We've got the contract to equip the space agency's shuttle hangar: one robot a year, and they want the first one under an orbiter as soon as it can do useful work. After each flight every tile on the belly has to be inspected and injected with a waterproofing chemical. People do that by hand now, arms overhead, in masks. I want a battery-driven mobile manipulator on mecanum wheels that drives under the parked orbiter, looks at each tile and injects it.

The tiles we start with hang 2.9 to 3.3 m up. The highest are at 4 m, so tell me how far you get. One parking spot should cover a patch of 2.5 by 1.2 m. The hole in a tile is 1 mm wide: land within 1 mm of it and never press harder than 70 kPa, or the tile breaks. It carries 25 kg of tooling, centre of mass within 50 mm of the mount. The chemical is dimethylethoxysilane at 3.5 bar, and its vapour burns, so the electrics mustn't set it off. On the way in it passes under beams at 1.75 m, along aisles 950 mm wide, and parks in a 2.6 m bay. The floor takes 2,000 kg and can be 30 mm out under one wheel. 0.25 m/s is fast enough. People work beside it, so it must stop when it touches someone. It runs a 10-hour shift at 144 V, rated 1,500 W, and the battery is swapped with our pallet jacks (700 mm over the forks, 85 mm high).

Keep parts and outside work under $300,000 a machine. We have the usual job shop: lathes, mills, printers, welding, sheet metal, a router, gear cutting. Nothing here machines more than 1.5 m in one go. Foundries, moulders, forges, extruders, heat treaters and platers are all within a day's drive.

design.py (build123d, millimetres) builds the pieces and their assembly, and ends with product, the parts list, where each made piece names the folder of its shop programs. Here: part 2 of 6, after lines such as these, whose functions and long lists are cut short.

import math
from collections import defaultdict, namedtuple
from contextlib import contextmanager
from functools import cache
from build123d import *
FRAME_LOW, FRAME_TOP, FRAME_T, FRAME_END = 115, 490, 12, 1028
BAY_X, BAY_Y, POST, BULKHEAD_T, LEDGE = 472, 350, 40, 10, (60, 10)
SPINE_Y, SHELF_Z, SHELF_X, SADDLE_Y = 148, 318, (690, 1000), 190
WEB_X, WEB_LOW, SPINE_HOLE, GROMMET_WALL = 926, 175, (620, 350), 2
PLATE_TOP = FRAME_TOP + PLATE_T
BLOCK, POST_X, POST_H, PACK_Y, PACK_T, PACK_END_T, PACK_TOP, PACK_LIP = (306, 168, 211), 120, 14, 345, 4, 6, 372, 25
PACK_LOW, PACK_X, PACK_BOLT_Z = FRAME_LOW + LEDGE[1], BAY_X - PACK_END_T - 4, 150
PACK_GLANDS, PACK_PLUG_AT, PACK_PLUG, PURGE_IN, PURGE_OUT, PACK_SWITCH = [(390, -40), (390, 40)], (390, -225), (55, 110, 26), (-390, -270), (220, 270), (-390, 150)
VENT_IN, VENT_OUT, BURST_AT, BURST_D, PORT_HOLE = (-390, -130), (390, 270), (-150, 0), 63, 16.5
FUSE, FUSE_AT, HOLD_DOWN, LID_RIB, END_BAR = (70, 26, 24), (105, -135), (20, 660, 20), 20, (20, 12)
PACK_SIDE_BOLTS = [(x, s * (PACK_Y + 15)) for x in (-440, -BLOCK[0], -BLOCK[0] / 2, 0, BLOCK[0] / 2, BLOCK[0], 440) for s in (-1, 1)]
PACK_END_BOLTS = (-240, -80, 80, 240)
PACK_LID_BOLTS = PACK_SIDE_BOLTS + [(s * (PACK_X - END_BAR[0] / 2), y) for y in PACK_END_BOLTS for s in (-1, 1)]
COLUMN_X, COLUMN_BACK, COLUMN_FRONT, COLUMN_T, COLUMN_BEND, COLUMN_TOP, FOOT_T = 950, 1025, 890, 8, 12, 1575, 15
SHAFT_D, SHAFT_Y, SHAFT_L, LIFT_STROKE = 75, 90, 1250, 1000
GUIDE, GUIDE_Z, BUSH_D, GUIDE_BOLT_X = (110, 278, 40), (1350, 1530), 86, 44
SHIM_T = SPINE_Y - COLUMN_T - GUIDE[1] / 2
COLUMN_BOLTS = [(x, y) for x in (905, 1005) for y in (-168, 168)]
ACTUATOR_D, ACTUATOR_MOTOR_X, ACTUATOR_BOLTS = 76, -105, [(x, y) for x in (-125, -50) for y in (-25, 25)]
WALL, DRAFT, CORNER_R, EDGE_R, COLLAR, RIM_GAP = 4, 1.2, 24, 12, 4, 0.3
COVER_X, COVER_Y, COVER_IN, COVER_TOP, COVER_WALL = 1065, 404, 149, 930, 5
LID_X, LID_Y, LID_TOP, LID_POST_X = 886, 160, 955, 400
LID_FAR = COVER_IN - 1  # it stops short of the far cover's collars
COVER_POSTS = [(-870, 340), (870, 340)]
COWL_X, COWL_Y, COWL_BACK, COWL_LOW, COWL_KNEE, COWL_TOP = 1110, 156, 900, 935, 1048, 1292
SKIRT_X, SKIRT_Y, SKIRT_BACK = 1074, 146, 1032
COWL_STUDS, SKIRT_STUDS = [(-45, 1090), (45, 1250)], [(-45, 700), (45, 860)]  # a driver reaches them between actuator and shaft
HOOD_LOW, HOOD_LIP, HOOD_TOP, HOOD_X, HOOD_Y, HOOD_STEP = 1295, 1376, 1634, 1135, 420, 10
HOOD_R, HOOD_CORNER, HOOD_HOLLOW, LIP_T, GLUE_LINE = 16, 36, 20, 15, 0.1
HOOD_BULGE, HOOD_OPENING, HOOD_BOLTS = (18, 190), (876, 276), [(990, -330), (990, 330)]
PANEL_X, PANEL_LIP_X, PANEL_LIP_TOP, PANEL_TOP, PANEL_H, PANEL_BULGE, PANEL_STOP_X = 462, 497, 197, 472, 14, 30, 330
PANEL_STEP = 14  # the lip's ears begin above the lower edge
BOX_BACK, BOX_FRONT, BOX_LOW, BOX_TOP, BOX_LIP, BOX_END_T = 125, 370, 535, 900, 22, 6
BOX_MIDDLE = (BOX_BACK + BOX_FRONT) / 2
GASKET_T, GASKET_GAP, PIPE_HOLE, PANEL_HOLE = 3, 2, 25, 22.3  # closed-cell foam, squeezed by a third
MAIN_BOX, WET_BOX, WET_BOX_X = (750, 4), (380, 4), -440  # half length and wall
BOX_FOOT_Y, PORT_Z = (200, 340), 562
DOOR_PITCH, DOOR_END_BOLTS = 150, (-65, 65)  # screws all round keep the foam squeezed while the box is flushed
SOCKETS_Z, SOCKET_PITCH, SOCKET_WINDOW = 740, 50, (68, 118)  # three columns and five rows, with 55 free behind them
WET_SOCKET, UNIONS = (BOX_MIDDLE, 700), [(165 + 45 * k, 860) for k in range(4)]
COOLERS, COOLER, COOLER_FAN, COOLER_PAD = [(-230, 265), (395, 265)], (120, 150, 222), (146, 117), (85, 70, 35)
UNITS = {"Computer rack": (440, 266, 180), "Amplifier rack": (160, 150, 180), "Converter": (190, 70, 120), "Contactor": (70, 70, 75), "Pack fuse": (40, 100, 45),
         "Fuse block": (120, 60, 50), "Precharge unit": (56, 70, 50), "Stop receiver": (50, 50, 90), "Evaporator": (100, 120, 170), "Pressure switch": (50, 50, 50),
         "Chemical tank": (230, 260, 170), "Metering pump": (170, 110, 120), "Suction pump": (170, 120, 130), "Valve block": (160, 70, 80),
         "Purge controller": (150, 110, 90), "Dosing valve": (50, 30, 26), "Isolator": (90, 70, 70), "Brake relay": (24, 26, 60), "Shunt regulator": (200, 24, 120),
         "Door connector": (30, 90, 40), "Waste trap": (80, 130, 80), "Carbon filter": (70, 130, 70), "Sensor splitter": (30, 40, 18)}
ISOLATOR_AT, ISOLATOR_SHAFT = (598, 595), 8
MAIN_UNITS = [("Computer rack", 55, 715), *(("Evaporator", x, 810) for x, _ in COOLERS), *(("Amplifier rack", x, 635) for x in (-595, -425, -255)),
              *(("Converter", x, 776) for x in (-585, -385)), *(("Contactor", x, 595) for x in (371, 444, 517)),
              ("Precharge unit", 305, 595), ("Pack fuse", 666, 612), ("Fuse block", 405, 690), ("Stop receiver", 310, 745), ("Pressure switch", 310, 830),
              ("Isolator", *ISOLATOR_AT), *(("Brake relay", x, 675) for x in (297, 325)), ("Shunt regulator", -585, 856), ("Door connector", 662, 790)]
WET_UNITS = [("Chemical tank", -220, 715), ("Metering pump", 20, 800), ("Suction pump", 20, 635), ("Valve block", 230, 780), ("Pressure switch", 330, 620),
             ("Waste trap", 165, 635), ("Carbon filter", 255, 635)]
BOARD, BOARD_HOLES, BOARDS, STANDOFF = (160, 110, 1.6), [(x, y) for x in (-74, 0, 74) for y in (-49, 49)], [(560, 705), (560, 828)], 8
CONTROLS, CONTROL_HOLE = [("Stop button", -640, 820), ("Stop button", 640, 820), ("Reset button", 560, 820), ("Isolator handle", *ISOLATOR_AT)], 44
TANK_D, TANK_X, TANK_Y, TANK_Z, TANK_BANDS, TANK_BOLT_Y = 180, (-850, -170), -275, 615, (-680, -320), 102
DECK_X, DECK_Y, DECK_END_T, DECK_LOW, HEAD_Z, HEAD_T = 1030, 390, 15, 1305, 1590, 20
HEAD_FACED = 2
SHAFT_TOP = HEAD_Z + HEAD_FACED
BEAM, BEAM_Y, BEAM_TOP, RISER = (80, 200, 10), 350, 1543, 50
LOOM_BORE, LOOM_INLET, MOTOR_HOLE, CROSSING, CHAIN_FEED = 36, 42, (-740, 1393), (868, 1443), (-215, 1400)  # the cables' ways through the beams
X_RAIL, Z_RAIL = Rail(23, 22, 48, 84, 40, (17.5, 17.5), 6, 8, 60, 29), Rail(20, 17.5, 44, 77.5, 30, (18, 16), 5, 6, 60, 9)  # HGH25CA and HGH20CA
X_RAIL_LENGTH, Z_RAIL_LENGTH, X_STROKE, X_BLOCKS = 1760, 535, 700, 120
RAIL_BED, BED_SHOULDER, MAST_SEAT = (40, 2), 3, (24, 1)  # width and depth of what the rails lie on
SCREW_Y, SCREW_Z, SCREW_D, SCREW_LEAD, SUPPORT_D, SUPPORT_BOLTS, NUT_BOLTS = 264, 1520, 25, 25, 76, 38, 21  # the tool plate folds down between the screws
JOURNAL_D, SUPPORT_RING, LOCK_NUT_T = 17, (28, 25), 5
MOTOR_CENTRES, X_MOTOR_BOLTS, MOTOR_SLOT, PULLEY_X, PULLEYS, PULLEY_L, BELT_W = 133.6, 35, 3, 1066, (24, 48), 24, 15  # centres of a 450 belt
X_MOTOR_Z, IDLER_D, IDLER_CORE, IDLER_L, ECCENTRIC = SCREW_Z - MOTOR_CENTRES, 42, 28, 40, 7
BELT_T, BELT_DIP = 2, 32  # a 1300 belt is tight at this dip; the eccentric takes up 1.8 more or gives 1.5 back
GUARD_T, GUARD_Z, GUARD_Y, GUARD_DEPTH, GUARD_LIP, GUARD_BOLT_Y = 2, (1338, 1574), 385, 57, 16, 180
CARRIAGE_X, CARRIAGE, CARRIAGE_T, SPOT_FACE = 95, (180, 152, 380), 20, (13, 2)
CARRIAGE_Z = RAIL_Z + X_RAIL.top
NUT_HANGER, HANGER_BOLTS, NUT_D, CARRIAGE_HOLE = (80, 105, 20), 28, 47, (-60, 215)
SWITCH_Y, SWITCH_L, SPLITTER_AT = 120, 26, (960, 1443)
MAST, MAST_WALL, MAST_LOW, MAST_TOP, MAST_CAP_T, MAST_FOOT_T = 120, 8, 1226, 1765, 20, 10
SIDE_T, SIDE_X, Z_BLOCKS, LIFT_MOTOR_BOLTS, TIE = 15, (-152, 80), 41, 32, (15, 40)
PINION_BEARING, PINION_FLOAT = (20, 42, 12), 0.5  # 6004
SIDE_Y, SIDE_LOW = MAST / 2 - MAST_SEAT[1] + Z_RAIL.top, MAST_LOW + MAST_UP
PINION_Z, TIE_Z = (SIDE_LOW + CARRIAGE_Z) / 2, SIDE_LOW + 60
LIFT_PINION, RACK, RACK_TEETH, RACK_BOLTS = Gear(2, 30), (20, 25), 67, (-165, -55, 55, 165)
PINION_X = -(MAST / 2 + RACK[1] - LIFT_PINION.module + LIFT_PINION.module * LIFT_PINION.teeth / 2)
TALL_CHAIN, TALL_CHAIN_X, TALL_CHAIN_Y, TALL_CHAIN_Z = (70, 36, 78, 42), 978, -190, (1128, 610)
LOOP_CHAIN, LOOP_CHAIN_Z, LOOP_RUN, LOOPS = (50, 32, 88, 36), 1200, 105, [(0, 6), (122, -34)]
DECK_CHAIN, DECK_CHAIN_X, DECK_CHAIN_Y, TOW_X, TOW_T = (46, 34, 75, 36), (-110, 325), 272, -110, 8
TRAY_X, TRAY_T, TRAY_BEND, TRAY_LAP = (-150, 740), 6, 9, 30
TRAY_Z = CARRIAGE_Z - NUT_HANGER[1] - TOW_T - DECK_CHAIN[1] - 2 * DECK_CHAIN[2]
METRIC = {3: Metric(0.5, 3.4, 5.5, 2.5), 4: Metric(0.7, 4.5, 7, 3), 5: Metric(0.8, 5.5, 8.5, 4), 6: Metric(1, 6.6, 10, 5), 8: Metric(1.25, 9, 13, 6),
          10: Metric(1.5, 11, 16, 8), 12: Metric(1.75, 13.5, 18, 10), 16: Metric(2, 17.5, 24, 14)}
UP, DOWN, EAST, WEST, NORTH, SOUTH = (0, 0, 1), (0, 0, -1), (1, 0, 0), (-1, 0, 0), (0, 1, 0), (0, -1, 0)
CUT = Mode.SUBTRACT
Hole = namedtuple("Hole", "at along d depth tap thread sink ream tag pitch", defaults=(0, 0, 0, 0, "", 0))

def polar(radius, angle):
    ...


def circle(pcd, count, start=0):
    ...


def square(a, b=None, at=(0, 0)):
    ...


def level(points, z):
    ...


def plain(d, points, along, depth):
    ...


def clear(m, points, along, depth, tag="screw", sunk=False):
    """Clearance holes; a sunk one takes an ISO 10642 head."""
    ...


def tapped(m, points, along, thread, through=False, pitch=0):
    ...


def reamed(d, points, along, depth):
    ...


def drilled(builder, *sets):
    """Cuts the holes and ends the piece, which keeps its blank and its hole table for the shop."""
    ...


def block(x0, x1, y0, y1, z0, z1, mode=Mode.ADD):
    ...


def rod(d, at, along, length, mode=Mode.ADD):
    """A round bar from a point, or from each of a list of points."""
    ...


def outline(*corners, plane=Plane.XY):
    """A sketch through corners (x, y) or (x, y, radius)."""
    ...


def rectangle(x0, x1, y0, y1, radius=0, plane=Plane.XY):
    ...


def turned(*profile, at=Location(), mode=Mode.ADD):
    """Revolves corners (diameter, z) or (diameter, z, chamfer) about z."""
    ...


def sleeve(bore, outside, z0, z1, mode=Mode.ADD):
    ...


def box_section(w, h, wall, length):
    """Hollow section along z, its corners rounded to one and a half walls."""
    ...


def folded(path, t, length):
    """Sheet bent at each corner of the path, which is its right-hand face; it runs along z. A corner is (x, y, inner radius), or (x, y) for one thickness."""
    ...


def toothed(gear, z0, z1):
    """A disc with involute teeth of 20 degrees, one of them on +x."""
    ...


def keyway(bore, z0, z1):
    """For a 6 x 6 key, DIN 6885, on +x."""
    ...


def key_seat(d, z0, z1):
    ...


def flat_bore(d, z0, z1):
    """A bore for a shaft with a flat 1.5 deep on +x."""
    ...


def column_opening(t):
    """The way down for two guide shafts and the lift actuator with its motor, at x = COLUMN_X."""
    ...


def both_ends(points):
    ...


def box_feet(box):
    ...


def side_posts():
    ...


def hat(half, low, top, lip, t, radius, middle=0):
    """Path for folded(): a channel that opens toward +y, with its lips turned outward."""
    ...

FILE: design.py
@cache
def make_pack_tray():
    with BuildPart() as p:
        p.fold = folded(hat(PACK_Y, PACK_LOW, PACK_TOP, PACK_LIP, PACK_T, PACK_T), PACK_T, 2 * PACK_X)
        return drilled(p, tapped(4, [(y, PACK_TOP, PACK_X + x) for x, y in PACK_SIDE_BOLTS], SOUTH, PACK_T, True))


@cache
def make_pack_end():
    y = BAY_Y + POST - 5
    with BuildPart() as p:
        extrude(rectangle(-y, y, PACK_LOW, PACK_TOP, 4), PACK_END_T)
        return drilled(p, plain(10, [(s * (BAY_Y + POST / 2), PACK_BOLT_Z, PACK_END_T) for s in (-1, 1)], DOWN, PACK_END_T))


@cache
def make_end_bar():
    """Welded along the top of each end of the tray, it widens the gasket's land and takes the lid's screws."""
    (w, h), y = END_BAR, PACK_Y - PACK_T
    with BuildPart() as p:
        block(-w / 2, w / 2, -y, y, -h, 0)
        return drilled(p, tapped(4, [(0, v, 0) for v in PACK_END_BOLTS], DOWN, 7))


@cache
def make_lid_rib():
    """Welded under the lid over each row of blocks; foam and purge together bow it 0.3."""
    with BuildPart() as p:
        block(-LID_RIB / 2, LID_RIB / 2, -HOLD_DOWN[1] / 2 - 5, HOLD_DOWN[1] / 2 + 5, -LID_RIB, 0)
        return drilled(p)


@cache
def make_pack_gasket():
    x, y = PACK_X + PACK_END_T, PACK_Y + PACK_LIP
    with BuildPart() as p:
        extrude(rectangle(-x, x, -y, y, 4), GASKET_T)
        extrude(rectangle(END_BAR[0] - PACK_X, PACK_X - END_BAR[0], -PACK_Y, PACK_Y, 4), GASKET_T, mode=CUT)
        return drilled(p, clear(4, level(PACK_LID_BOLTS, GASKET_T), DOWN, GASKET_T))


def plug_bolts(x=0, y=0):
    return [(x + s * 14, y + 30) for s in (-1, 1)]


@cache
def make_pack_plug():
    """The outer half pulls off before the pack comes out, and the charger's plug then takes its place; the two are drawn as one"""
    x, y, h = PACK_PLUG
    with BuildPart() as p:
        extrude(rectangle(-x / 2, x / 2, -y / 2, y / 2, 3), h)
        return drilled(p, clear(4, level(plug_bolts(), h), DOWN, h))


@cache
def make_pack_lid():
    x, y = PACK_X + PACK_END_T, PACK_Y + PACK_LIP
    with BuildPart() as p:
        extrude(rectangle(-x, x, -y, y, 4), PACK_T)
        rod(PANEL_HOLE, level([VENT_IN, VENT_OUT], 0), UP, PACK_T, CUT)
        rod(BURST_D + 0.5, (*BURST_AT, 0), UP, PACK_T, CUT)
        return drilled(p, clear(4, level(PACK_LID_BOLTS, PACK_T), DOWN, PACK_T), plain(PORT_HOLE, level([*PACK_GLANDS, PURGE_IN, PURGE_OUT], PACK_T), DOWN, PACK_T),
                       tapped(4, level(plug_bolts(*PACK_PLUG_AT), PACK_T), DOWN, PACK_T, True), tapped(5, level([PACK_SWITCH], PACK_T), DOWN, PACK_T, True))


@cache
def make_battery():
    x, y, h = BLOCK
    with BuildPart() as p:
        extrude(rectangle(0.05 - x / 2, x / 2 - 0.05, 0.05 - y / 2, y / 2 - 0.05, 8), h)
        chamfer(p.faces().sort_by(Axis.Z)[0].edges(), 3)
        rod(18, [(s * POST_X, 0, h) for s in (-1, 1)], UP, POST_H)
        return drilled(p, tapped(8, [(s * POST_X, 0, h + POST_H) for s in (-1, 1)], DOWN, 10))


@cache
def make_string_fuse():
    """In its holder; it lies in a link near the middle of the string, so that no cable leaves the pack unfused."""
    x, y, h = FUSE
    with BuildPart() as p:
        extrude(rectangle(-x / 2, x / 2, -y / 2, y / 2, 4), h)
    return p.part


@cache
def make_pack_switch():
    with BuildPart() as p:
        turned((0, -4), (5, -4, 0.4), (5, 0), (10, 0), (10, 6), (36, 6), (36, 26, 2), (0, 26))
        extrude(outline(*circle(14, 6)), 6)
    return p.part


@cache
def make_hold_down():
    """Soft foam bar that a rib of the lid squeezes by 30 per cent on a row of blocks."""
    x, y, h = HOLD_DOWN
    with BuildPart() as p:
        extrude(rectangle(-x / 2, x / 2, -y / 2, y / 2), h)
    return p.part


@cache
def make_packing(half, t):
    """Foam strip on a wall of the tray, which takes up the scatter of the blocks' sizes."""
    with BuildPart() as p:
        extrude(rectangle(-half, half, PACK_LOW + 30, PACK_LOW + 190), t)
    return p.part


# ---------------------------------------------------------------- purged enclosures
# Every screw through a wall is set with thread sealant.
# A shell is drawn with the height as x, the depth as y and the length as z.


def ears(name, x, z):
    return [(x + s * max(UNITS[name][0] / 2 - 20, 0), z + s * (UNITS[name][1] / 2 + 7)) for s in (-1, 1)]


def lip_bolts(box):
    count = round(2 * box[0] / DOOR_PITCH) + 1
    return [((box[0] - 25) * (2 * k / (count - 1) - 1), z) for k in range(count) for z in (BOX_LOW - 13, BOX_TOP + 13)]


def door_bolts(box):
    return lip_bolts(box) + [(s * (box[0] - END_BAR[0] / 2), (BOX_LOW + BOX_TOP) / 2 + v) for v in DOOR_END_BOLTS for s in (-1, 1)]


@cache
def make_box_shell(box):
    half, t = box
    middle, main = (BOX_LOW + BOX_TOP) / 2, box == MAIN_BOX
    on_wall = lambda points: [(z, BOX_BACK + t, half - x) for x, z in points]
    with BuildPart() as p:
        p.fold = folded(hat(BOX_TOP - middle, BOX_BACK, BOX_FRONT, BOX_LIP, t, 1.5 * t, middle), t, 2 * half)
        return drilled(p, tapped(4, [(z, BOX_FRONT, half - x) for x, z in lip_bolts(box)], SOUTH, t, True),
                       clear(8, [(BOX_LOW + t, y, half - x) for x, y in box_feet(box)], WEST, t, "foot"),
                       tapped(4, on_wall([e for unit in (MAIN_UNITS if main else WET_UNITS) for e in ears(*unit)]), SOUTH, t, True),
                       reamed(4.2, on_wall([(x + u, z + v) for x, z in BOARDS for u, v in BOARD_HOLES]), SOUTH, t) * main,
                       plain(PIPE_HOLE, [(BOX_TOP, y, half - x) for x, y in COOLERS], WEST, t) * main)


def socket_bolts(y=0, z=0):
    u, v = (size + 10 for size in SOCKET_WINDOW)
    return [(y + i * u, z + j * v) for i in (-1, 0, 1) for j in (-1, 0, 1) if i or j]


@cache
def make_box_end(box):
    """Nitrogen comes in by the port of one end and leaves by that of the other. The main box has a window for its sockets, the wet box holes for one socket and four unions."""
    t, (u, v) = BOX_END_T, SOCKET_WINDOW
    with BuildPart() as p:
        extrude(rectangle(BOX_BACK, BOX_FRONT, BOX_LOW - BOX_LIP, BOX_TOP + BOX_LIP), t)
        if box == MAIN_BOX:
            extrude(rectangle(BOX_MIDDLE - u, BOX_MIDDLE + u, SOCKETS_Z - v, SOCKETS_Z + v, 8), t, mode=CUT)
            holes = tapped(4, level(socket_bolts(BOX_MIDDLE, SOCKETS_Z), t), DOWN, t, True)
        else:
            rod(PANEL_HOLE, (*WET_SOCKET, 0), UP, t, CUT)
            holes = tapped(12, level(UNIONS, t), DOWN, t, True, 1)
        return drilled(p, holes, plain(PORT_HOLE, [(BOX_MIDDLE, PORT_Z, t)], DOWN, t))


@cache
def make_door_bar():
    """Welded along the front of each end of a box, it widens the gasket's land and takes the door's screws."""
    (w, h), y = END_BAR, (BOX_TOP - BOX_LOW) / 2 - MAIN_BOX[1]
    with BuildPart() as p:
        block(-w / 2, w / 2, -y, y, -h, 0)
        return drilled(p, tapped(4, [(0, v, 0) for v in DOOR_END_BOLTS], DOWN, 7))


def socket_places():
    return [(i * SOCKET_PITCH, j * SOCKET_PITCH) for i in (-1, 0, 1) for j in range(-2, 3)]


@cache
def make_socket_plate():
    """Sealed bulkhead plate with a keyed socket for each lead; at the rear end the outer two of the lowest row take the battery's current."""
    u, v = (size + 18 for size in SOCKET_WINDOW)
    with BuildPart() as p:
        extrude(rectangle(-u, u, -v, v, 6), 4)
        rod(26, level(socket_places(), -14), UP, 38)
        return drilled(p, clear(4, level(socket_bolts(), 4), DOWN, 4))


@cache
def make_aerial():
    """Its nut screws onto a socket, whose face is z = 0; it works through the plastic cover."""
    with BuildPart() as p:
        turned((0, 0), (26, 0), (26, -8), (30, -8), (30, 10, 2), (14, 10), (10, 95, 3), (0, 95))
    return p.part


@cache
def make_union():
    """Bulkhead fitting M12x1 with a push-in end on each side."""
    with BuildPart() as p:
        turned((2.5, -18), (10, -18, 0.5), (10, -8), (12, -8, 0.5), (12, 0), (14, 0), (14, 16, 1), (2.5, 16))
        extrude(outline(*circle(19.6, 6)), 5)
        rod(2.5, (0, 0, 0), UP, 5, CUT)
    return p.part


@cache
def make_box_foot():
    with BuildPart() as p:
        block(-20, 20, 0, BOX_LOW - PLATE_TOP, BOX_FOOT_Y[0] - 25, BOX_FOOT_Y[1] + 20)
        return drilled(p, clear(8, [(0, 0, y) for y in BOX_FOOT_Y], NORTH, BOX_LOW - PLATE_TOP))


def control_places():
    return [(x, z) for _, x, z in CONTROLS]


def door_outline(box):
    return rectangle(-box[0] - BOX_END_T, box[0] + BOX_END_T, BOX_LOW - BOX_LIP, BOX_TOP + BOX_LIP, 3)


@cache
def make_door_gasket(box):
    with BuildPart() as p:
        extrude(door_outline(box), GASKET_T)
        extrude(rectangle(END_BAR[0] - box[0], box[0] - END_BAR[0], BOX_LOW - 2, BOX_TOP + 2, 3), GASKET_T, mode=CUT)
        return drilled(p, clear(4, level(door_bolts(box), GASKET_T), DOWN, GASKET_T))


@cache
def make_door(box):
    """Seen from outside, so that its x runs against the product's."""
    with BuildPart() as p:
        extrude(door_outline(box), box[1])
        if box == MAIN_BOX:
            rod(PANEL_HOLE, [(-x, z, 0) for x, z in control_places()], UP, box[1], CUT)
        return drilled(p, clear(4, level(door_bolts(box), box[1]), DOWN, box[1]))


@cache
def make_stop_button():
    """Its mushroom stays within the line of the bumper."""
    with BuildPart() as p:
        turned((0, -45), (22, -45), (22, 0), (30, 0), (30, 22), (40, 24), (40, 33, 4), (0, 35))
    return p.part


@cache
def make_panel_part(height, depth):
    """A push button or a socket in a hole of 22."""
    with BuildPart() as p:
        turned((0, -depth), (22, -depth), (22, 0), (30, 0), (30, height, 1), (22, height), (22, height - 3), (0, height - 3))
    return p.part


@cache
def make_isolator_handle():
    """It stays on the door, whose outside is z = 0, and slips over the isolator's square shaft."""
    half = ISOLATOR_SHAFT / 2 + 0.3
    with BuildPart() as p:
        turned((0, -14), (22, -14), (22, 0), (40, 0), (40, 22, 1), (0, 22))
        extrude(rectangle(-5, 5, -18, 18, 4, Plane.XY.offset(22)), 12)
        block(-half, half, -half, half, -14, 12, CUT)
        turned((0, -14), (18, -14), (8, -9), (0, -9), mode=CUT)
    return p.part


@cache
def make_unit(name):
    """A bought unit on its two-eared foot, seen from the door."""
    w, h, d = UNITS[name]
    with BuildPart() as p:
        block(-w / 2, w / 2, -h / 2 - 14, h / 2 + 14, 0, 2)
        if name in ("Chemical tank", "Contactor", "Pressure switch", "Waste trap", "Carbon filter"):
            extrude(rectangle(-w / 2, w / 2, -h / 2, h / 2, min(w, h) / 3), d)
        elif "pump" in name:
            block(-w / 2, -w / 6, -h / 2, h / 2, 0, d)
            rod(h - 20, (-w / 6, 0, d / 2), EAST, w * 2 / 3)
        else:
            block(-w / 2, w / 2, -h / 2, h / 2, 0, d)
        if cards := {"Computer rack": 21, "Amplifier rack": 6, "Converter": 16, "Evaporator": 10, "Valve block": 5, "Fuse block": 10}.get(name):
            add([Solid.make_box(2, h - 16, 8, Plane((w * (k / cards - 0.5) - 1, 8 - h / 2, d - 8))) for k in range(1, cards)], mode=CUT)
        if name == "Isolator":
            block(-ISOLATOR_SHAFT / 2, ISOLATOR_SHAFT / 2, -ISOLATOR_SHAFT / 2, ISOLATOR_SHAFT / 2, d, BOX_FRONT - BOX_BACK + 8)
        if name == "Evaporator":
            rod(22.1, (0, h / 2, COOLERS[0][1] - BOX_BACK - MAIN_BOX[1]), SOUTH, h - 5, CUT)
        return drilled(p, clear(4, [(-x, y, 2) for x, y in ears(name, 0, 0)], DOWN, 2))


@cache
def make_safety_board():
    x, y, t = BOARD
    with BuildPart() as p:
        extrude(rectangle(-x / 2, x / 2, -y / 2, y / 2), t)
        return drilled(p, [Hole(at, DOWN, 3.2, t, tag="screw") for at in level(BOARD_HOLES, t)])


def cooler_bolts():
    return [(s * (COOLER[0] / 2 + 10), s * 50) for s in (-1, 1)]


@cache
def make_cooler_pad():
    """It stands up through a slot of the far cover, which slides off with the coolers left in place."""
    x, y, t = COOLER_PAD
    with BuildPart() as p:
        block(-x, x, COVER_IN + 1 - COOLERS[0][1], y, 0, t)
        return drilled(p, plain(PIPE_HOLE, [(0, 0, t)], DOWN, t), tapped(6, level(cooler_bolts(), t), DOWN, 14))


@cache
def make_cooler():
    """Heat pipe with its finned condenser and guarded fan."""
    x, y, h = COOLER
    d, z = COOLER_FAN
    with BuildPart() as p:
        extrude(rectangle(-x / 2, x / 2, -y / 2, y / 2, 3), h)
        block(-x / 2 - 18, x / 2 + 18, -60, 60, 0, 3)
        rod(22, (0, 0, 0), DOWN, 175)
        fan = Pos(-x / 2, 0, z) * Rot(0, -90, 0)
        turned((0, 0), (d, 0), (d, 24, 3), *[(r + e, 24 - depth) for r in range(d - 14, 30, -16) for e, depth in ((0, 0), (0, 6), (-10, 6), (-10, 0))], (0, 24), at=fan)
        add([fan * Rot(0, 0, a) * Solid.make_box(d - 10, 3, 8, Plane((5 - d / 2, -1.5, 18))) for a in (0, 90)])
        add([Solid.make_box(12, 5, h - 50, Plane((x / 2 - 12, k * 11 - 2.5, 25))) for k in range(-5, 6)], mode=CUT)
        return drilled(p, clear(6, level(cooler_bolts(), 3), DOWN, 3))


@cache
def make_tank():
    length = TANK_X[1] - TANK_X[0]
    with BuildPart() as p:
        rod(TANK_D, (0, 0, 0), UP, length)
        fillet(p.edges().filter_by(GeomType.CIRCLE), 65)
        turned((0, length), (36, length), (36, length + 40), (60, length + 40), (60, length + 95, 6), (0, length + 95))
    return p.part


@cache
def make_tank_band():
    """Cylinder bracket with its strap, about the tank's axis."""
    low = PLATE_TOP - TANK_Z
    with BuildPart() as p:
        rod(TANK_D + 5, (-20, 0, 0), EAST, 40)
        block(-20, 20, -60, 60, low, -60)
        block(-20, 20, -TANK_BOLT_Y - 11, TANK_BOLT_Y + 11, low, low + 5)
        rod(TANK_D, (-20, 0, 0), EAST, 40, CUT)
        return drilled(p, clear(8, [(0, s * TANK_BOLT_Y, low + 5) for s in (-1, 1)], DOWN, 5))


# ---------------------------------------------------------------- columns


def guide_bolts():
    return [(COLUMN_X + s * GUIDE_BOLT_X, z + GUIDE[2] / 2) for z in GUIDE_Z for s in (-1, 1)]


@cache
def make_column():
    """Channel that is open toward the middle of the robot; it stands on z = 0."""
    low, y = PLATE_TOP + FOOT_T, SPINE_Y
    with BuildPart() as p:
        p.fold = folded([(COLUMN_FRONT, -y), (COLUMN_BACK, -y, COLUMN_BEND), (COLUMN_BACK, y, COLUMN_BEND), (COLUMN_FRONT, y)], COLUMN_T, COLUMN_TOP - low)
        return drilled(p, *(clear(10, [(x, s * y, z - low) for x, z in guide_bolts()], (0, -s, 0), COLUMN_T, "guide") for s in (-1, 1)),
                       clear(6, [(COLUMN_BACK - COLUMN_T, v, z - low) for v, z in COWL_STUDS + SKIRT_STUDS], EAST, COLUMN_T, "cover"))


@cache
def make_column_foot():
    with BuildPart() as p:
        extrude(rectangle(COLUMN_FRONT - 12, FRAME_END + 2, -SADDLE_Y, SADDLE_Y, 8), FOOT_T)
        add(column_opening(FOOT_T), mode=CUT)
        return drilled(p, clear(10, level(COLUMN_BOLTS, FOOT_T), DOWN, FOOT_T))


@cache
def make_guide_plate():
    """It is lined up on its two shafts before the screws are tightened; shims fill what the fold of the column leaves."""
    x, y, t = GUIDE
    with BuildPart() as p:
        block(-x / 2, x / 2, -y / 2, y / 2, 0, t)
        rod(BUSH_D, [(0, s * SHAFT_Y, 0) for s in (-1, 1)], UP, t, CUT)
        rod(ACTUATOR_D + 4, (0, 0, 0), UP, t, CUT)
        return drilled(p, *(tapped(10, [(u * GUIDE_BOLT_X, s * y / 2, t / 2) for u in (-1, 1)], (0, -s, 0), 19) for s in (-1, 1)))


@cache
def make_guide_shim():
    """Laminated; leaves of 0.05 are peeled off until it fits"""
    x, _, h = GUIDE
    with BuildPart() as p:
        extrude(rectangle(-x / 2, x / 2, -h / 2, h / 2, 2), SHIM_T)
        return drilled(p, clear(10, [(s * GUIDE_BOLT_X, 0, SHIM_T) for s in (-1, 1)], DOWN, SHIM_T))


@cache
def make_guide_bush():
    """Its bore closes by 0.06 when it is pressed in"""
    with BuildPart() as p:
        turned((SHAFT_D + 0.14, -GUIDE[2] - 8, 1), (BUSH_D + 0.09, -GUIDE[2] - 8, 1), (BUSH_D + 0.09, 0), (96, 0), (96, 6, 0.5), (SHAFT_D + 0.14, 6, 1))
        return drilled(p)


@cache
def make_guide_shaft():
    """Its top is ground square to 0.01, for this face sets its direction."""
    with BuildPart() as p:
        rod(SHAFT_D, (0, 0, 0), DOWN, SHAFT_L)
        return drilled(p, tapped(16, [(0, 0, 0)], DOWN, 30))


@cache
def make_lift_actuator():
    """Ball-screw cylinder with gearbox and parallel motor; it stands on z = 0."""
    top = SHAFT_TOP - SHELF_Z - FRAME_T - 30
    with BuildPart() as p:
        extrude(rectangle(ACTUATOR_MOTOR_X - 42, 40, -40, 40, 38), 40)
        rod(ACTUATOR_D, (0, 0, 0), UP, top)
        turned((0, 40), (80, 40), (80, 250), (70, 250), (70, 320, 4), (0, 320), at=Pos(ACTUATOR_MOTOR_X, 0, 0))
        turned((0, top - 90 - LIFT_STROKE), (62, top - 90 - LIFT_STROKE), (62, top - 50), (45.1, top - 50), (45.1, top), (0, top), mode=CUT)
        return drilled(p, tapped(8, level(ACTUATOR_BOLTS, 0), UP, 16))


@cache
def make_lift_rod():
    top = SHAFT_TOP - SHELF_Z - FRAME_T
    low = top - 120 - LIFT_STROKE
    with BuildPart() as p:
        turned((0, low), (61.8, low), (61.8, low + 40), (45, low + 40), (45, top, 1), (0, top))
        return drilled(p, tapped(16, [(0, 0, top)], DOWN, 30))


@cache
def make_chain_post():
    """Cranked to clear a screw of the column's foot."""
    x, low, top = TALL_CHAIN_X, PLATE_TOP + FOOT_T, TALL_CHAIN_Z[0] + 40
    with BuildPart() as p:
        extrude(outline((x - 58, low), (x - 3, low), (x - 3, 740), (x + 30, 800), (x + 30, top, 5), (x - 30, top, 5), (x - 30, 800), (x - 58, 740)), 10)
        return drilled(p, tapped(6, [(x + s * 16, TALL_CHAIN_Z[0] + 17, 10) for s in (-1, 1)], DOWN, 10, True))


@cache
def make_post(height):
    """Pillar under a cover"""
    with BuildPart() as p:
        rod(25, (0, 0, 0), UP, height)
        return drilled(p, tapped(6, [(0, 0, 0)], UP, 14), tapped(6, [(0, 0, height)], DOWN, 14))


@cache
def make_stud(height):
    """Block that is cemented into a cover and takes its screw"""
    with BuildPart() as p:
        rod(40, (0, 0, 0), UP, height)
        return drilled(p, tapped(6, [(0, 0, 0)], UP, 20))


# ---------------------------------------------------------------- white covers
# Each form_ function gives the outside with w = 0 and the inside, which is the tool, with w = the wall.


def crowned(corners, z0, z1, edge, w, inset=0):
    """A drafted body within an outline by inset, with a round top edge, all set in by w. It starts below z0, where the sheet is trimmed."""
    start = z0 - 10 - w
    face = Face(outline(*corners, plane=Plane.XY.offset(start)).outer_wire().offset_2d((z0 - start) * math.tan(math.radians(DRAFT)) - w - inset))
    with BuildPart() as p:
        extrude(face if face.normal_at().Z > 0 else -face, z1 - w - start, taper=DRAFT)
        if edge:
            fillet(p.faces().sort_by(Axis.Z)[-1].edges(), edge - w)
    return p.part

def collar(builder, corners, z, w):
    """Raises a collar on the flat top at z, which the trim then lays open."""
    add(crowned(corners, z, z + 20, 0, w))
    feet = builder.faces().filter_by(Plane.XY).sort_by(Axis.Z)[1].inner_wires()
    fillet(min(feet, key=lambda foot: abs(foot.bounding_box().min.X - corners[0][0])).edges(), COLLAR + 1 + w)


def corners(x0, x1, y0, y1, radius):
    return [(x0, y0, radius), (x1, y0, radius), (x1, y1, radius), (x0, y1, radius)]


def shell(form, *trim, wall=WALL):
    add(form(0))
    add(form(wall), mode=CUT)
    block(*trim, Mode.INTERSECT)


@cache
def form_side_cover(side, w):
    """It runs on past its open side. The near one is open for the cable chain, the far one for the coolers."""
    h, half = COVER_TOP - PLATE_TOP, TALL_CHAIN[0] / 2 + 12
    with BuildPart() as p:
        add(crowned(corners(-COVER_X, COVER_X, *sorted((side * COVER_Y, side * (COVER_IN - 50))), CORNER_R), 0, h, EDGE_R, w))
        if side < 0:
            collar(p, corners(TALL_CHAIN_X - half - 30, TALL_CHAIN_X + half, TALL_CHAIN_Y - 2 * TALL_CHAIN[2] - 30, 18 - COVER_IN, 14), h, w)
        for x, y in COOLERS * (side > 0):
            collar(p, corners(x - COOLER_PAD[0] - 8, x + COOLER_PAD[0] + 8, COVER_IN - 18, y + COOLER_PAD[1] + 12, 14), h, w)
    return p.part


@cache
def make_near_cover():
    h = COVER_TOP - PLATE_TOP
    with BuildPart() as p:
        shell(lambda w: form_side_cover(-1, w), -2000, 2000, -500, -COVER_IN, RIM_GAP, h + COLLAR, wall=COVER_WALL)
        return drilled(p, clear(6, [(x, y, h) for x, y in side_posts() if y < 0], DOWN, COVER_WALL))


@cache
def make_far_cover():
    h = COVER_TOP - PLATE_TOP
    with BuildPart() as p:
        shell(lambda w: form_side_cover(1, w), -2000, 2000, COVER_IN, 500, RIM_GAP, h + COLLAR, wall=COVER_WALL)
        return drilled(p, clear(6, level(COVER_POSTS, h), DOWN, COVER_WALL), plain(CONTROL_HOLE, [(x, COVER_Y - 1, z - PLATE_TOP) for x, z in control_places()], SOUTH, 13))


@cache
def form_centre_lid(w):
    return crowned(corners(-LID_X, LID_X, -LID_Y, LID_FAR, 14), 0, LID_TOP - COVER_TOP, 8, w)


@cache
def make_centre_lid():
    with BuildPart() as p:
        shell(form_centre_lid, -2000, 2000, -500, 500, 0, 100)
        return drilled(p, clear(6, level(both_ends([(LID_POST_X, 0)]), LID_TOP - COVER_TOP), DOWN, WALL))


def trough(profile, half, w):
    """A body on a side view (height, depth) whose first two points lie low; its flanks lean in and its long edges are round."""
    lean, top = math.tan(math.radians(DRAFT)), max(z for _, z, *_ in profile)
    with BuildPart() as p:
        extrude(outline(*profile, plane=Plane.YZ), 200, both=True)
        flanks = [(s * (half - w + (top + w - z) * lean), z) for s, z in ((-1, -20), (1, -20), (1, top + 5), (-1, top + 5))]
        extrude(outline(*flanks, plane=Plane.XZ), 2000, both=True, mode=Mode.INTERSECT)
        fillet([e for e in p.edges() if e.bounding_box().min.Z > 0 and abs(e.center().X) > half / 2], EDGE_R - w)
    return p.part


@cache
def form_cowl(w):
    """Column cover, lying on its open side, with the height above the floor as y."""
    high, slope = COWL_X - COWL_BACK - w, (COWL_X - SKIRT_X) / (COWL_KNEE - COWL_LOW)
    knee = COWL_KNEE + w * math.tan(math.atan(slope) / 2)
    y0, y1 = COWL_LOW - 25 + w, COWL_TOP + 25 - w
    return trough([(y0 - 6, -10 - w), (y1 + 6, -10 - w), (y1, high), (knee, high, 30 - w), (y0, high - slope * (knee - y0))], COWL_Y, w)


@cache
def make_cowl():
    with BuildPart() as p:
        shell(form_cowl, -500, 500, COWL_LOW, COWL_TOP, 0, 500)
        return drilled(p)


@cache
def form_skirt(w):
    high, y0, y1 = SKIRT_X - SKIRT_BACK - w, PLATE_TOP - 25 + w, COWL_LOW + 25 - w
    return trough([(y0 - 2, -10 - w), (y1 + 2, -10 - w), (y1, high), (y0, high)], SKIRT_Y, w)


@cache
def make_skirt():
    with BuildPart() as p:
        shell(form_skirt, -500, 500, PLATE_TOP + 1, COWL_LOW - 1, 0, 500)
        return drilled(p)


def hood_plan(outer, hollow):
    """With a bulge over each column; the radii are those of its outer and its hollow corners."""
    x, y, (out, half) = HOOD_X, HOOD_Y, HOOD_BULGE
    end = [(x, -y, outer), (x, -half - out, hollow), (x + out, -half, outer), (x + out, half, outer), (x, half + out, hollow), (x, y, outer)]
    return end + [(-u, -v, r) for u, v, r in end]


@cache
def make_hood_lip():
    """Half of the band on which the hood stands, bent apart from it and glued on to keep the step sharp"""
    butt = HOOD_BULGE[1] + 2 * HOOD_BULGE[0]
    with BuildPart() as p:
        p.fold = folded([(HOOD_X, GLUE_LINE - butt), *hood_plan(HOOD_CORNER - LIP_T, HOOD_HOLLOW)[1:7], (-HOOD_X, butt)], LIP_T, HOOD_LIP - HOOD_LOW - GLUE_LINE)
        return drilled(p)


@cache
def form_hood(w):
    """Deck cover, with a raised rim round the opening in which the mast travels."""
    h, tip = HOOD_TOP - HOOD_LIP, w * math.tan(math.radians(10))
    x, y = (size - tip for size in HOOD_OPENING)
    with BuildPart() as p:
        add(crowned(hood_plan(HOOD_CORNER, HOOD_HOLLOW), 0, h, HOOD_R, w, HOOD_STEP))
        extrude(rectangle(-x, x, -y, y, 66 - tip, Plane.XY.offset(h - w)), 14, taper=70)
    return p.part


@cache
def make_hood():
    """With the carriage run in and the tool plate square, it lifts off over the arm."""
    h = HOOD_TOP - HOOD_LIP
    with BuildPart() as p:
        shell(form_hood, -2000, 2000, -500, 500, 0, h + COLLAR + 1)
        return drilled(p, clear(6, level(both_ends(HOOD_BOLTS), h), DOWN, WALL))


@cache
def form_panel(w):
    """Battery panel, with the height above the floor as y."""
    x, steep, gentle = PANEL_X - 0.38 * w, 0.32 * w, 0.15 * w
    low, high = corners(6 - x, x - 6, 205 + steep, 440 - gentle, 12 - w / 2), corners(26 - x, x - 26, 230 + steep, 380 - gentle, 12 - w / 2)
    with BuildPart() as p:
        add(crowned(corners(-PANEL_LIP_X, PANEL_LIP_X, FRAME_LOW + PANEL_STEP, PANEL_LIP_TOP, 10), 0, PANEL_H, 6, w))
        add(crowned(corners(-PANEL_X - 6, PANEL_X + 6, FRAME_LOW, FRAME_LOW + 3 * PANEL_STEP, 10), 0, PANEL_H, 6, w))
        add(crowned(corners(-PANEL_X, PANEL_X, FRAME_LOW + 30, PANEL_TOP, 10), 0, PANEL_H - 1, 5, w))
        loft([outline(*low, plane=Plane.XY.offset(PANEL_H - 2 - w)), outline(*high, plane=Plane.XY.offset(PANEL_BULGE - w))], ruled=True)
    return p.part


@cache
def make_panel():
    with BuildPart() as p:
        shell(form_panel, -600, 600, 0, 600, RIM_GAP, 100)
        return drilled(p)


# ---------------------------------------------------------------- cable chains


@cache
def make_chain(size, side, run, end):
    """One half of an energy chain that is bent round the origin, with its runs along +y and its width along z; the end has a "tab" or a gusseted "bracket" in line, or a "flange" across."""
    w, t, r, pitch = size
    length = run + math.pi / 2 * r - 0.1
    count = round(length / pitch)

    def point(link, out):
        s = length * link / count
        x, y = polar(r + out, math.degrees(max(s - run, 0) / r))
        return Vector(side * x, max(run - s, 0) - y)

    def links(edge, belly):
        """Outline of the links, which swell from edge at the joints to belly between them."""
        arcs = [Edge.make_three_point_arc(point(k, s * edge), point(k + 0.5, s * belly), point(k + 1, s * edge)) for k in range(count) for s in (-1, 1)]
        return Face(Wire(arcs + [Edge.make_line(point(k, -edge), point(k, edge)) for k in (0, count)]))

    def across(k, inner, outer):
        return Face(Wire.make_polygon([point(k + 0.2, inner), point(k + 0.8, inner), point(k + 0.8, outer), point(k + 0.2, outer)]))

    with BuildPart() as p:
        if end == "bracket":
            gusset = outline((side * (r + t / 2 - 3), run - 8), (side * (r - t / 2 + 5), run - 8), (side * (r - t / 2 + 5), run + 6), (side * (r + t / 2 - 3), run + 30))
            add([Pos(0, 0, z) * Solid.extrude(gusset, (0, 0, 2)) for z in (-w / 2, w / 2 - 2)])
        if end != "flange":
            block(side * (r + t / 2), side * (r + t / 2 - 6), run - 3, run + 30, -w / 2, w / 2)
            holes = clear(6, [(side * (r + t / 2 - 6), run + 17, s * 16) for s in (-1, 1)], (side, 0, 0), 6, sunk=True)
        else:
            block(side * r - t / 2, side * r + t / 2, run - 3, run, -w / 2 - 16, w / 2 + 16)
            block(side * r - t / 2 + 5, side * r + t / 2 - 5, run - 3, run, 6 - w / 2, w / 2 - 6, CUT)
            holes = clear(6, [(side * r, run - 3, s * (w / 2 + 9)) for s in (-1, 1)], NORTH, 3)
        cheek = Solid.extrude(links(t / 2 - 3.5, t / 2 - 0.3), (0, 0, 4.5))
        bars = [Pos(0, 0, 4 - w / 2) * Solid.extrude(across(k, s * (t / 2 - 6), s * (t / 2 - 3.6)), (0, 0, w - 8)) for k in range(count) for s in (-1, 1)]
        add([Pos(0, 0, 0.5 - w / 2) * cheek, Pos(0, 0, w / 2 - 5) * cheek, *bars], clean=False)
        return drilled(p, holes)


def make_tall_chain(moving):
    if moving:
        return make_chain(TALL_CHAIN, 1, BEAM_TOP - BEAM[1] - TALL_CHAIN_Z[1], "flange")
    return make_chain(TALL_CHAIN, -1, TALL_CHAIN_Z[0] - TALL_CHAIN_Z[1], "bracket")


def make_loop_chain(moving):
    if moving:
        return make_chain(LOOP_CHAIN, -1, LOOP_RUN, "tab")
    return make_chain(LOOP_CHAIN, 1, CARRIAGE_Z - LOOP_CHAIN_Z, "flange")


def make_deck_chain(moving):
    fixed, bend = DECK_CHAIN_X
    if moving:
        return make_chain(DECK_CHAIN, 1, bend - CARRIAGE_X - TOW_X - 17, "tab")
    return make_chain(DECK_CHAIN, -1, bend - fixed - 17, "tab")


def chain_bolts(size, x, y):
    return [(x + s * (size[0] / 2 + 9), y) for s in (-1, 1)]


# ---------------------------------------------------------------- deck and carriage


def rail_bolts(rail):
    return [rail.pitch * (k - (rail.count - 1) / 2) for k in range(rail.count)]


@cache
def make_rail(rail, length):
    """Profile rail along x."""
    w, h = rail.width / 2, rail.height
    half = [(w, 0), (w, 0.3 * h), (w - 3, 0.45 * h), (w - 3, 0.6 * h), (w, 0.75 * h), (w, h - 2), (w - 2, h)]
    with BuildPart() as p:
        extrude(outline(*half, *((-y, z) for y, z in half[::-1]), plane=Plane.YZ), length / 2, both=True)
        rod(METRIC[rail.screw].head + 1, [(x, 0, h - 9) for x in rail_bolts(rail)], UP, 9, CUT)
        return drilled(p, clear(rail.screw, [(x, 0, h - 9) for x in rail_bolts(rail)], DOWN, h - 9))


@cache
def make_rail_block(rail):
    x, y, w, h = rail.block_length / 2, rail.block_width / 2, rail.width / 2 + 0.05, rail.height + 0.05
    half = [(w, 0), (w, 0.3 * h), (w - 3, 0.45 * h), (w - 3, 0.6 * h), (w, 0.75 * h), (w, h)]
    with BuildPart() as p:
        block(-x, x, -y + 1, y - 1, 5, rail.top - 1)
        block(9 - x, x - 9, -y, y, 5, rail.top)
        extrude(outline(*half, *((-u, z) for u, z in half[::-1]), plane=Plane.YZ), x, both=True, mode=CUT)
        return drilled(p, tapped(rail.screw, level(square(*rail.bolts), rail.top), DOWN, rail.thread))


@cache
def make_rail_bed():
    """Levelling epoxy, cast on the welded deck against a straightedge; the rail is pushed against its shoulder."""
    # No machine here takes the whole deck, in which the beds would else be milled
    (w, t), x = RAIL_BED, X_RAIL_LENGTH / 2
    with BuildPart() as p:
        block(-x, x, -w / 2, w / 2, 0, t)
        block(-x, x, -w / 2, -X_RAIL.width / 2, t, t + BED_SHOULDER)
        return drilled(p, clear(6, [(u, 0, t) for u in rail_bolts(X_RAIL)], DOWN, t))


def beam_holes(side):
    """As (x, z, bore): the cables cross from the near beam to the far one, and leave that for the deck chain."""
    return [(*CROSSING, LOOM_BORE), (*MOTOR_HOLE, 30) if side < 0 else (*CHAIN_FEED, LOOM_BORE)]


@cache
def make_beam(near):
    """Along z, tapped for its rail after welding; the near one carries the top of the tall cable chain and the limit switches' splitter."""
    w, h, wall = BEAM
    y, middle, side = TALL_CHAIN_Y - 2 * TALL_CHAIN[2] + BEAM_Y, BEAM_TOP - h / 2, -1 if near else 1
    with BuildPart() as p:
        box_section(w, h, wall, 2 * DECK_X)
        return drilled(p, tapped(6, [(0, h / 2, DECK_X + x) for x in rail_bolts(X_RAIL)], SOUTH, wall, True),
                       tapped(6, [(y, -h / 2, DECK_X + x) for x, _ in chain_bolts(TALL_CHAIN, TALL_CHAIN_X, 0)], NORTH, wall, True) * near,
                       plain(LOOM_INLET, [(y, -h / 2, DECK_X + TALL_CHAIN_X)], NORTH, wall) * near,
                       tapped(4, [(w / 2, z - middle, DECK_X + x) for x, z in ears("Sensor splitter", *SPLITTER_AT)], WEST, wall, True) * near,
                       *(plain(bore + 2 * GROMMET_WALL, [(-side * w / 2, z - middle, DECK_X + x)], (side, 0, 0), wall) for x, z, bore in beam_holes(side)))


def tensioner_z():
    return SCREW_Z - pulley_d(PULLEYS[1]) / 2 - BELT_T + BELT_DIP - IDLER_D / 2


def motor_bolts():
    return square(X_MOTOR_BOLTS, at=(SCREW_Y, X_MOTOR_Z))


def motor_slot(at, width=6.6):
    (y, z), r = at, width / 2
    return rectangle(y - r, y + r, z - r - MOTOR_SLOT, z + r + MOTOR_SLOT, r - 0.01, Plane.XY.offset(DECK_END_T))


def guard_bolts():
    return [(s * GUARD_BOLT_Y, z) for s in (-1, 1) for z in (GUARD_Z[0] - 9, GUARD_Z[1] + 9)]


@cache
def make_deck_end(driven):
    """The supports float until the carriage has run up to them; the motor slides in its slots to tighten the belt."""
    t = DECK_END_T
    seats = [(s * SCREW_Y, SCREW_Z) for s in (-1, 1)]
    with BuildPart() as p:
        extrude(outline((-DECK_Y, HEAD_Z), (-DECK_Y, BEAM_TOP - BEAM[1] - 8, 8), (-200, DECK_LOW), (200, DECK_LOW), (DECK_Y, BEAM_TOP - BEAM[1] - 8, 8), (DECK_Y, HEAD_Z)), t)
        rod(SUPPORT_D + 1, level(seats, 0), UP, t, CUT)
        rod(30, [(s * BEAM_Y, BEAM_TOP - BEAM[1] / 2, 0) for s in (-1, 1)], UP, t, CUT)
        if driven:
            extrude([motor_slot((SCREW_Y, X_MOTOR_Z), 61), *map(motor_slot, motor_bolts())], -t, mode=CUT)
        return drilled(p, tapped(6, level([q for at in seats for q in square(SUPPORT_BOLTS, at=at)], t), DOWN, t, True), tapped(4, level(guard_bolts(), t), DOWN, 10),
                       tapped(8, [(ECCENTRIC, tensioner_z(), t)], DOWN, t, True) * (not driven))


@cache
def make_belt_guard():
    """Drawn with the height as x, the way out from the deck's end as -y and its length as z."""
    low, high = GUARD_Z
    with BuildPart() as p:
        p.fold = folded(hat((high - low) / 2, -GUARD_DEPTH, 0, GUARD_LIP, GUARD_T, GUARD_T, (low + high) / 2), GUARD_T, 2 * GUARD_Y)
        return drilled(p, clear(4, [(z, -GUARD_T, GUARD_Y + y) for y, z in guard_bolts()], NORTH, GUARD_T))


@cache
def make_tensioner():
    """Turned about its screw by the hexagon, it sets the link belt."""
    z, d = PULLEY_X + 1 - DECK_X - DECK_END_T, IDLER_CORE + 4
    with BuildPart() as p:
        turned((0, 0), (d, 0), (d, z - 0.2), (IDLER_CORE, z - 0.2), (IDLER_CORE, z + BELT_W + 1.2), (d, z + BELT_W + 1.2), (d, IDLER_L), (0, IDLER_L))
        extrude(outline(*circle(37, 6)), 10)
        return drilled(p, clear(8, [(ECCENTRIC, 0, IDLER_L)], DOWN, IDLER_L))


def head_land():
    x, y = SHAFT_D / 2 + 3, SHAFT_Y + SHAFT_D / 2 + 3
    return rectangle(COLUMN_X - x, COLUMN_X + x, -y, y, 10)


@cache
def make_head_plate():
    """One land for both shafts and the lift rod is milled into its underside after welding, parallel to the beams."""
    t = HEAD_T
    with BuildPart() as p:
        extrude(rectangle(COLUMN_FRONT, DECK_X + DECK_END_T, -DECK_Y, DECK_Y, 8), t)
        extrude(head_land(), HEAD_FACED, mode=CUT)
        return drilled(p, clear(16, [(COLUMN_X, y, t) for y in (-SHAFT_Y, 0, SHAFT_Y)], DOWN, t), tapped(6, level(HOOD_BOLTS, t), DOWN, t, True),
                       tapped(6, [(COLUMN_FRONT, y, t / 2) for y in (-SCREW_Y, SWITCH_Y, SCREW_Y)], EAST, 13))


@cache
def make_riser():
    with BuildPart() as p:
        block(-RISER / 2, RISER / 2, -RISER / 2, RISER / 2, 0, HEAD_Z - BEAM_TOP)
        return drilled(p)


@cache
def make_chain_tray():
    """An angle under the deck chain, along z; its upright leg is welded to the far beam."""
    y, low = BEAM_Y - BEAM[0] / 2, TRAY_Z - TRAY_T
    with BuildPart() as p:
        p.fold = folded([(DECK_CHAIN_Y - DECK_CHAIN[0] / 2 - 1, low), (y, low, TRAY_BEND), (y, BEAM_TOP - BEAM[1] + TRAY_LAP)], TRAY_T, TRAY_X[1] - TRAY_X[0])
        return drilled(p, tapped(6, [(DECK_CHAIN_Y + s * 16, TRAY_Z, DECK_CHAIN_X[0] - TRAY_X[0]) for s in (-1, 1)], SOUTH, TRAY_T, True))


@cache
def make_buffer():
    with BuildPart() as p:
        h = COLUMN_FRONT - X_STROKE - CARRIAGE[0]
        turned((0, -10), (6, -10, 0.5), (6, 0), (18, 0), (18, h, 2), (0, h))
    return p.part


@cache
def make_limit_switch():
    """It looks at the carriage's edge and trips 25 before the buffers."""
    with BuildPart() as p:
        turned((0, -10), (6, -10, 0.5), (6, 0), (18, 0), (18, SWITCH_L, 1), (12, SWITCH_L), (12, SWITCH_L - 1), (0, SWITCH_L - 1))
    return p.part


@cache
def make_hood_spacer():
    with BuildPart() as p:
        h = HOOD_TOP - WALL - HEAD_Z - HEAD_T
        rod(25, (0, 0, 0), UP, h)
        return drilled(p, clear(6, [(0, 0, h)], DOWN, h))


@cache
def make_ball_screw():
    """At each end a lock nut draws the bearing onto the shoulder; the bearing at the motor end is fixed and the other floats."""
    seat, end = DECK_X + 2, PULLEY_X + PULLEY_L - 0.5
    half = [(SCREW_D, seat), (JOURNAL_D, seat), (JOURNAL_D, PULLEY_X), (14, PULLEY_X), (14, end, 0.5), (0, end)]
    with BuildPart() as p:
        turned(*((d, -z, *edge) for d, z, *edge in half[::-1]), *half)
        for s in (-1, 1):
            block(5.5, 10, -8, 8, s * PULLEY_X, s * end, CUT)
        return drilled(p, *(tapped(5, [(0, 0, s * end)], (0, 0, -s), 12) for s in (-1, 1)))


@cache
def make_ball_nut():
    t = NUT_HANGER[2]
    with BuildPart() as p:
        turned((SCREW_D + 0.1, -30), (NUT_D, -30, 1), (NUT_D, t), (74, t), (74, t + 12, 1), (SCREW_D + 0.1, t + 12))
        return drilled(p, clear(6, level(square(NUT_BOLTS), t + 12), DOWN, 12))


@cache
def make_screw_support():
    with BuildPart() as p:
        extrude(rectangle(-48, 48, -48, 48, 8), 12)
        rod(SUPPORT_D, (0, 0, 0), DOWN, DECK_END_T - 2)
        rod(SUPPORT_RING[0] + 0.1, (0, 0, -20), UP, 40, CUT)
        return drilled(p, clear(6, level(square(SUPPORT_BOLTS), 12), DOWN, 12))


@cache
def make_lock_nut():
    """KM3, M17x1."""
    d = SUPPORT_RING[0]
    with BuildPart() as p:
        turned((JOURNAL_D, 0), (d - 4, 0), (d, 1.2), (d, LOCK_NUT_T, 0.3), (JOURNAL_D, LOCK_NUT_T))
        add([Rot(0, 0, a) * Solid.make_box(4, 4, LOCK_NUT_T, Plane((d / 2 - 2, -2, 0))) for a in range(0, 360, 90)], mode=CUT)
    return p.part


def pulley_d(teeth):
    """Across the tips of an HTD 5M pulley."""
    return 5 * teeth / math.pi - 1.14


@cache
def make_pulley(teeth):
    d = pulley_d(teeth)
    with BuildPart() as p:
        turned((0, 0), (d + 7, 0), (d + 7, 1.5), (d, 1.5), (d, BELT_W + 2.5), (d + 7, BELT_W + 2.5), (d + 7, BELT_W + 4), (28, BELT_W + 4), (28, PULLEY_L), (0, PULLEY_L))
        rod(3.1, level(circle(d - 1.2, teeth), 1.5), UP, BELT_W + 1, CUT)
        flat_bore(14, 0, PULLEY_L)
    return p.part


@cache
def make_belt(teeth, apart, dip=0):
    """From a pulley at the origin to one on +x; between two alike, the tensioner may press the run on -y in by dip."""
    a, b = (pulley_d(n) / 2 for n in teeth)
    angle = math.degrees(math.acos((a - b) / apart))
    reach = a + BELT_T + IDLER_D / 2
    roller = Vector(apart / 2, dip - reach)
    leave = math.degrees(math.atan2(roller.Y, roller.X) - math.acos(reach / roller.length)) if dip else -angle

    def loop(out):
        first, second = Vector(*polar(a + out, angle)), Vector(apart, 0) + Vector(*polar(b + out, angle))
        last, third = Vector(*polar(a + out, leave)), Vector(apart, 0) + Vector(*polar(b + out, -180 - leave if dip else leave))
        on_roller = [roller - Vector(*polar(reach - a - out, towards)) for towards in (-180 - leave, -90, leave)]
        under = [Edge.make_line(third, on_roller[0]), Edge.make_three_point_arc(*on_roller), Edge.make_line(on_roller[2], last)] if dip else [Edge.make_line(third, last)]
        return Wire([Edge.make_line(first, second), Edge.make_three_point_arc(second, (apart + b + out, 0), third), *under, Edge.make_three_point_arc(last, (-a - out, 0), first)])

    with BuildPart() as p:
        extrude(Face(loop(BELT_T), [loop(0)]), BELT_W, dir=UP)
    return p.part


@cache
def make_carriage_motor():
    with BuildPart() as p:
        extrude(rectangle(-43, 43, -43, 43, 6), -14)
        extrude(rectangle(-41, 41, -41, 41, 16), -150)
        rod(74, (0, 0, -150), DOWN, 45)
        rod(60, (0, 0, 0), UP, 3)
        rod(17.1, (0, 0, 3), DOWN, 43, CUT)
        return drilled(p, tapped(6, level(square(X_MOTOR_BOLTS), 0), DOWN, 11))


@cache
def make_carriage_motor_shaft():
    z = PULLEY_X - DECK_X
    end = z + PULLEY_L - 0.5
    with BuildPart() as p:
        turned((0, -39.9), (17, -39.9), (17, z), (14, z), (14, end, 0.5), (0, end))
        block(5.5, 10, -8, 8, z, end, CUT)
        return drilled(p, tapped(5, [(0, 0, end)], DOWN, 12))


def side_bolts():
    return [SIDE_X[0] + 22, -45, SIDE_X[1] - 22]


def loop_holes():
    return [(x, y - 2 * LOOP_CHAIN[2]) for x, y in LOOPS]


def block_bolts():
    return [q for at in square(X_BLOCKS, BEAM_Y) for q in square(*X_RAIL.bolts, at)]


@cache
def make_carriage_plate():
    """The spot faces let the blocks' screws enter 7 of their 8 of thread."""
    (wide, waist, y), t = CARRIAGE, CARRIAGE_T
    half = [(wide, -y, 8), (wide, -190, 8), (waist, -162, 10), (waist, 162, 10), (wide, 190, 8), (wide, y, 8)]
    loops = loop_holes()
    with BuildPart() as p:
        extrude(outline(*half, *((-u, -v, r) for u, v, r in half)), t)
        extrude(rectangle(-92, 78, -83, 83, 10), t, mode=CUT)
        rod(LOOM_BORE + 2 * GROMMET_WALL, level([*loops, CARRIAGE_HOLE], 0), UP, t, CUT)
        rod(SPOT_FACE[0], level(block_bolts(), t), DOWN, SPOT_FACE[1], CUT)
        return drilled(p, clear(6, level(block_bolts(), t - SPOT_FACE[1]), DOWN, t - SPOT_FACE[1], "block"),
                       clear(8, [(x, s * (SIDE_Y + SIDE_T / 2), t) for x in side_bolts() for s in (-1, 1)], DOWN, t, "side"),
                       clear(8, [(NUT_HANGER[2] / 2, s * SCREW_Y + v * HANGER_BOLTS, t) for s in (-1, 1) for v in (-1, 1)], DOWN, t, "hanger"),
                       tapped(6, level([q for at in loops for q in chain_bolts(LOOP_CHAIN, *at)], 0), UP, t, True))


@cache
def make_nut_hanger():
    """It is tightened after the link belt, so that the play of its screws brings the two ball nuts into step."""
    w, h, t = NUT_HANGER
    top = CARRIAGE_Z - SCREW_Z
    with BuildPart() as p:
        block(-w / 2, w / 2, top - h, top, 0, t)
        rod(NUT_D + 0.05, (0, 0, 0), UP, t, CUT)
        return drilled(p, tapped(6, level(square(NUT_BOLTS), t), DOWN, t, True), tapped(8, [(s * HANGER_BOLTS, top, t / 2) for s in (-1, 1)], SOUTH, 18),
                       tapped(6, [(s * 16, top - h, t / 2) for s in (-1, 1)], NORTH, 9))


@cache
def make_tow_arm():
    """Under the far nut hanger; it draws the deck chain along."""
    middle, y = NUT_HANGER[2] / 2, DECK_CHAIN_Y - SCREW_Y
    with BuildPart() as p:
        extrude(rectangle(TOW_X - 14, 2 * middle + 2, -26, y + 25, 4), TOW_T)
        return drilled(p, clear(6, [(middle, s * 16, 0) for s in (-1, 1)], UP, TOW_T, sunk=True), tapped(6, [(TOW_X, y + s * 16, 0) for s in (-1, 1)], UP, TOW_T, True))


# ---------------------------------------------------------------- second lift


def bearing_depth(side):
    """The near bearing floats; the far one and the gearmotor's quill locate the pinion."""
    return PINION_BEARING[2] + PINION_FLOAT * (side < 0)


@cache
def make_side_plate(side):
    """Carries two rail blocks and a bearing of the pinion; z runs outward from the inner face, and y is up on the near side, down on the far one"""
    half, t, deep = (CARRIAGE_Z - SIDE_LOW) / 2, SIDE_T, bearing_depth(side)
    with BuildPart() as p:
        extrude(rectangle(*SIDE_X, -half, half, 3), t)
        turned((0, 0), (42, 0), (42, deep), (36, deep), (36, t), (0, t), at=Pos(PINION_X, 0, 0), mode=CUT)
        return drilled(p, clear(5, level([q for s in (-1, 1) for q in square(*Z_RAIL.bolts[::-1], (0, s * Z_BLOCKS))], t), DOWN, t, "block"),
                       clear(6, [(SIDE_X[1] - 9, side * (PINION_Z - TIE_Z - v), t) for v in (10, 30)], DOWN, t, "tie"),
                       tapped(8, [(x, -side * half, t / 2) for x in side_bolts()], (0, side, 0), 18), tapped(4, [(SIDE_X[0], 0, t / 2)], EAST, 10),
                       clear(6, level(square(LIFT_MOTOR_BOLTS, at=(PINION_X, 0)), 0), UP, t, "motor") * (side > 0))


@cache
def make_pinion_guard():
    """Keeps fingers from the rack's nip; its width runs along z"""
    x, low, half = SIDE_X[0] - GUARD_T, SIDE_LOW - GUARD_T, SIDE_Y + SIDE_T - 1
    with BuildPart() as p:
        p.fold = folded([(x, CARRIAGE_Z - 2), (x, low), (-MAST / 2 - RACK[1] - 4, low)], GUARD_T, 2 * half)
        return drilled(p, clear(4, [(x, PINION_Z, half + s * (SIDE_Y + SIDE_T / 2)) for s in (-1, 1)], EAST, GUARD_T))


@cache
def make_tie_bar():
    """Milled to the width measured over the rail blocks; the mast's stop screw lands on it"""
    w, h = TIE
    with BuildPart() as p:
        block(-w / 2, w / 2, 0, h, -SIDE_Y, SIDE_Y)
        return drilled(p, *(tapped(6, [(0, v, s * SIDE_Y) for v in (10, 30)], (0, 0, -s), 13) for s in (-1, 1)))


@cache
def make_lift_pinion():
    """Pinion and shaft in one"""
    y, end = SIDE_Y, SIDE_Y + 72
    with BuildPart() as p:
        turned((0, -y - 12), (20.01, -y - 12, 0.5), (20.01, -y), (25, -y, 0.5), (25, y, 0.5), (20.01, y), (20.01, y + 12, 0.3), (18.98, y + 12), (18.98, end, 0.5), (0, end))
        key_seat(19, end - 46, end - 6)
        toothed(LIFT_PINION, -11, 11)
        return drilled(p)


@cache
def make_lift_gearmotor():
    """Right-angle gearmotor with a hollow shaft on z, its motor along +y"""
    with BuildPart() as p:
        extrude(rectangle(-45, 45, -45, 45, 8), 86)
        rod(76, (0, 45, 45), NORTH, 145)
        turned((0, 0), (36.1, 0), (36.1, 30), (46.2, 30), (46.2, 60), (36.1, 60), (36.1, 86), (0, 86), mode=CUT)
        return drilled(p, tapped(6, level(square(LIFT_MOTOR_BOLTS), 0), UP, 13))


@cache
def make_lift_quill():
    with BuildPart() as p:
        sleeve(19, 36, 1, 85)
        sleeve(30, 46, 30.1, 59.9)
        keyway(19, 1, 85)
    return p.part
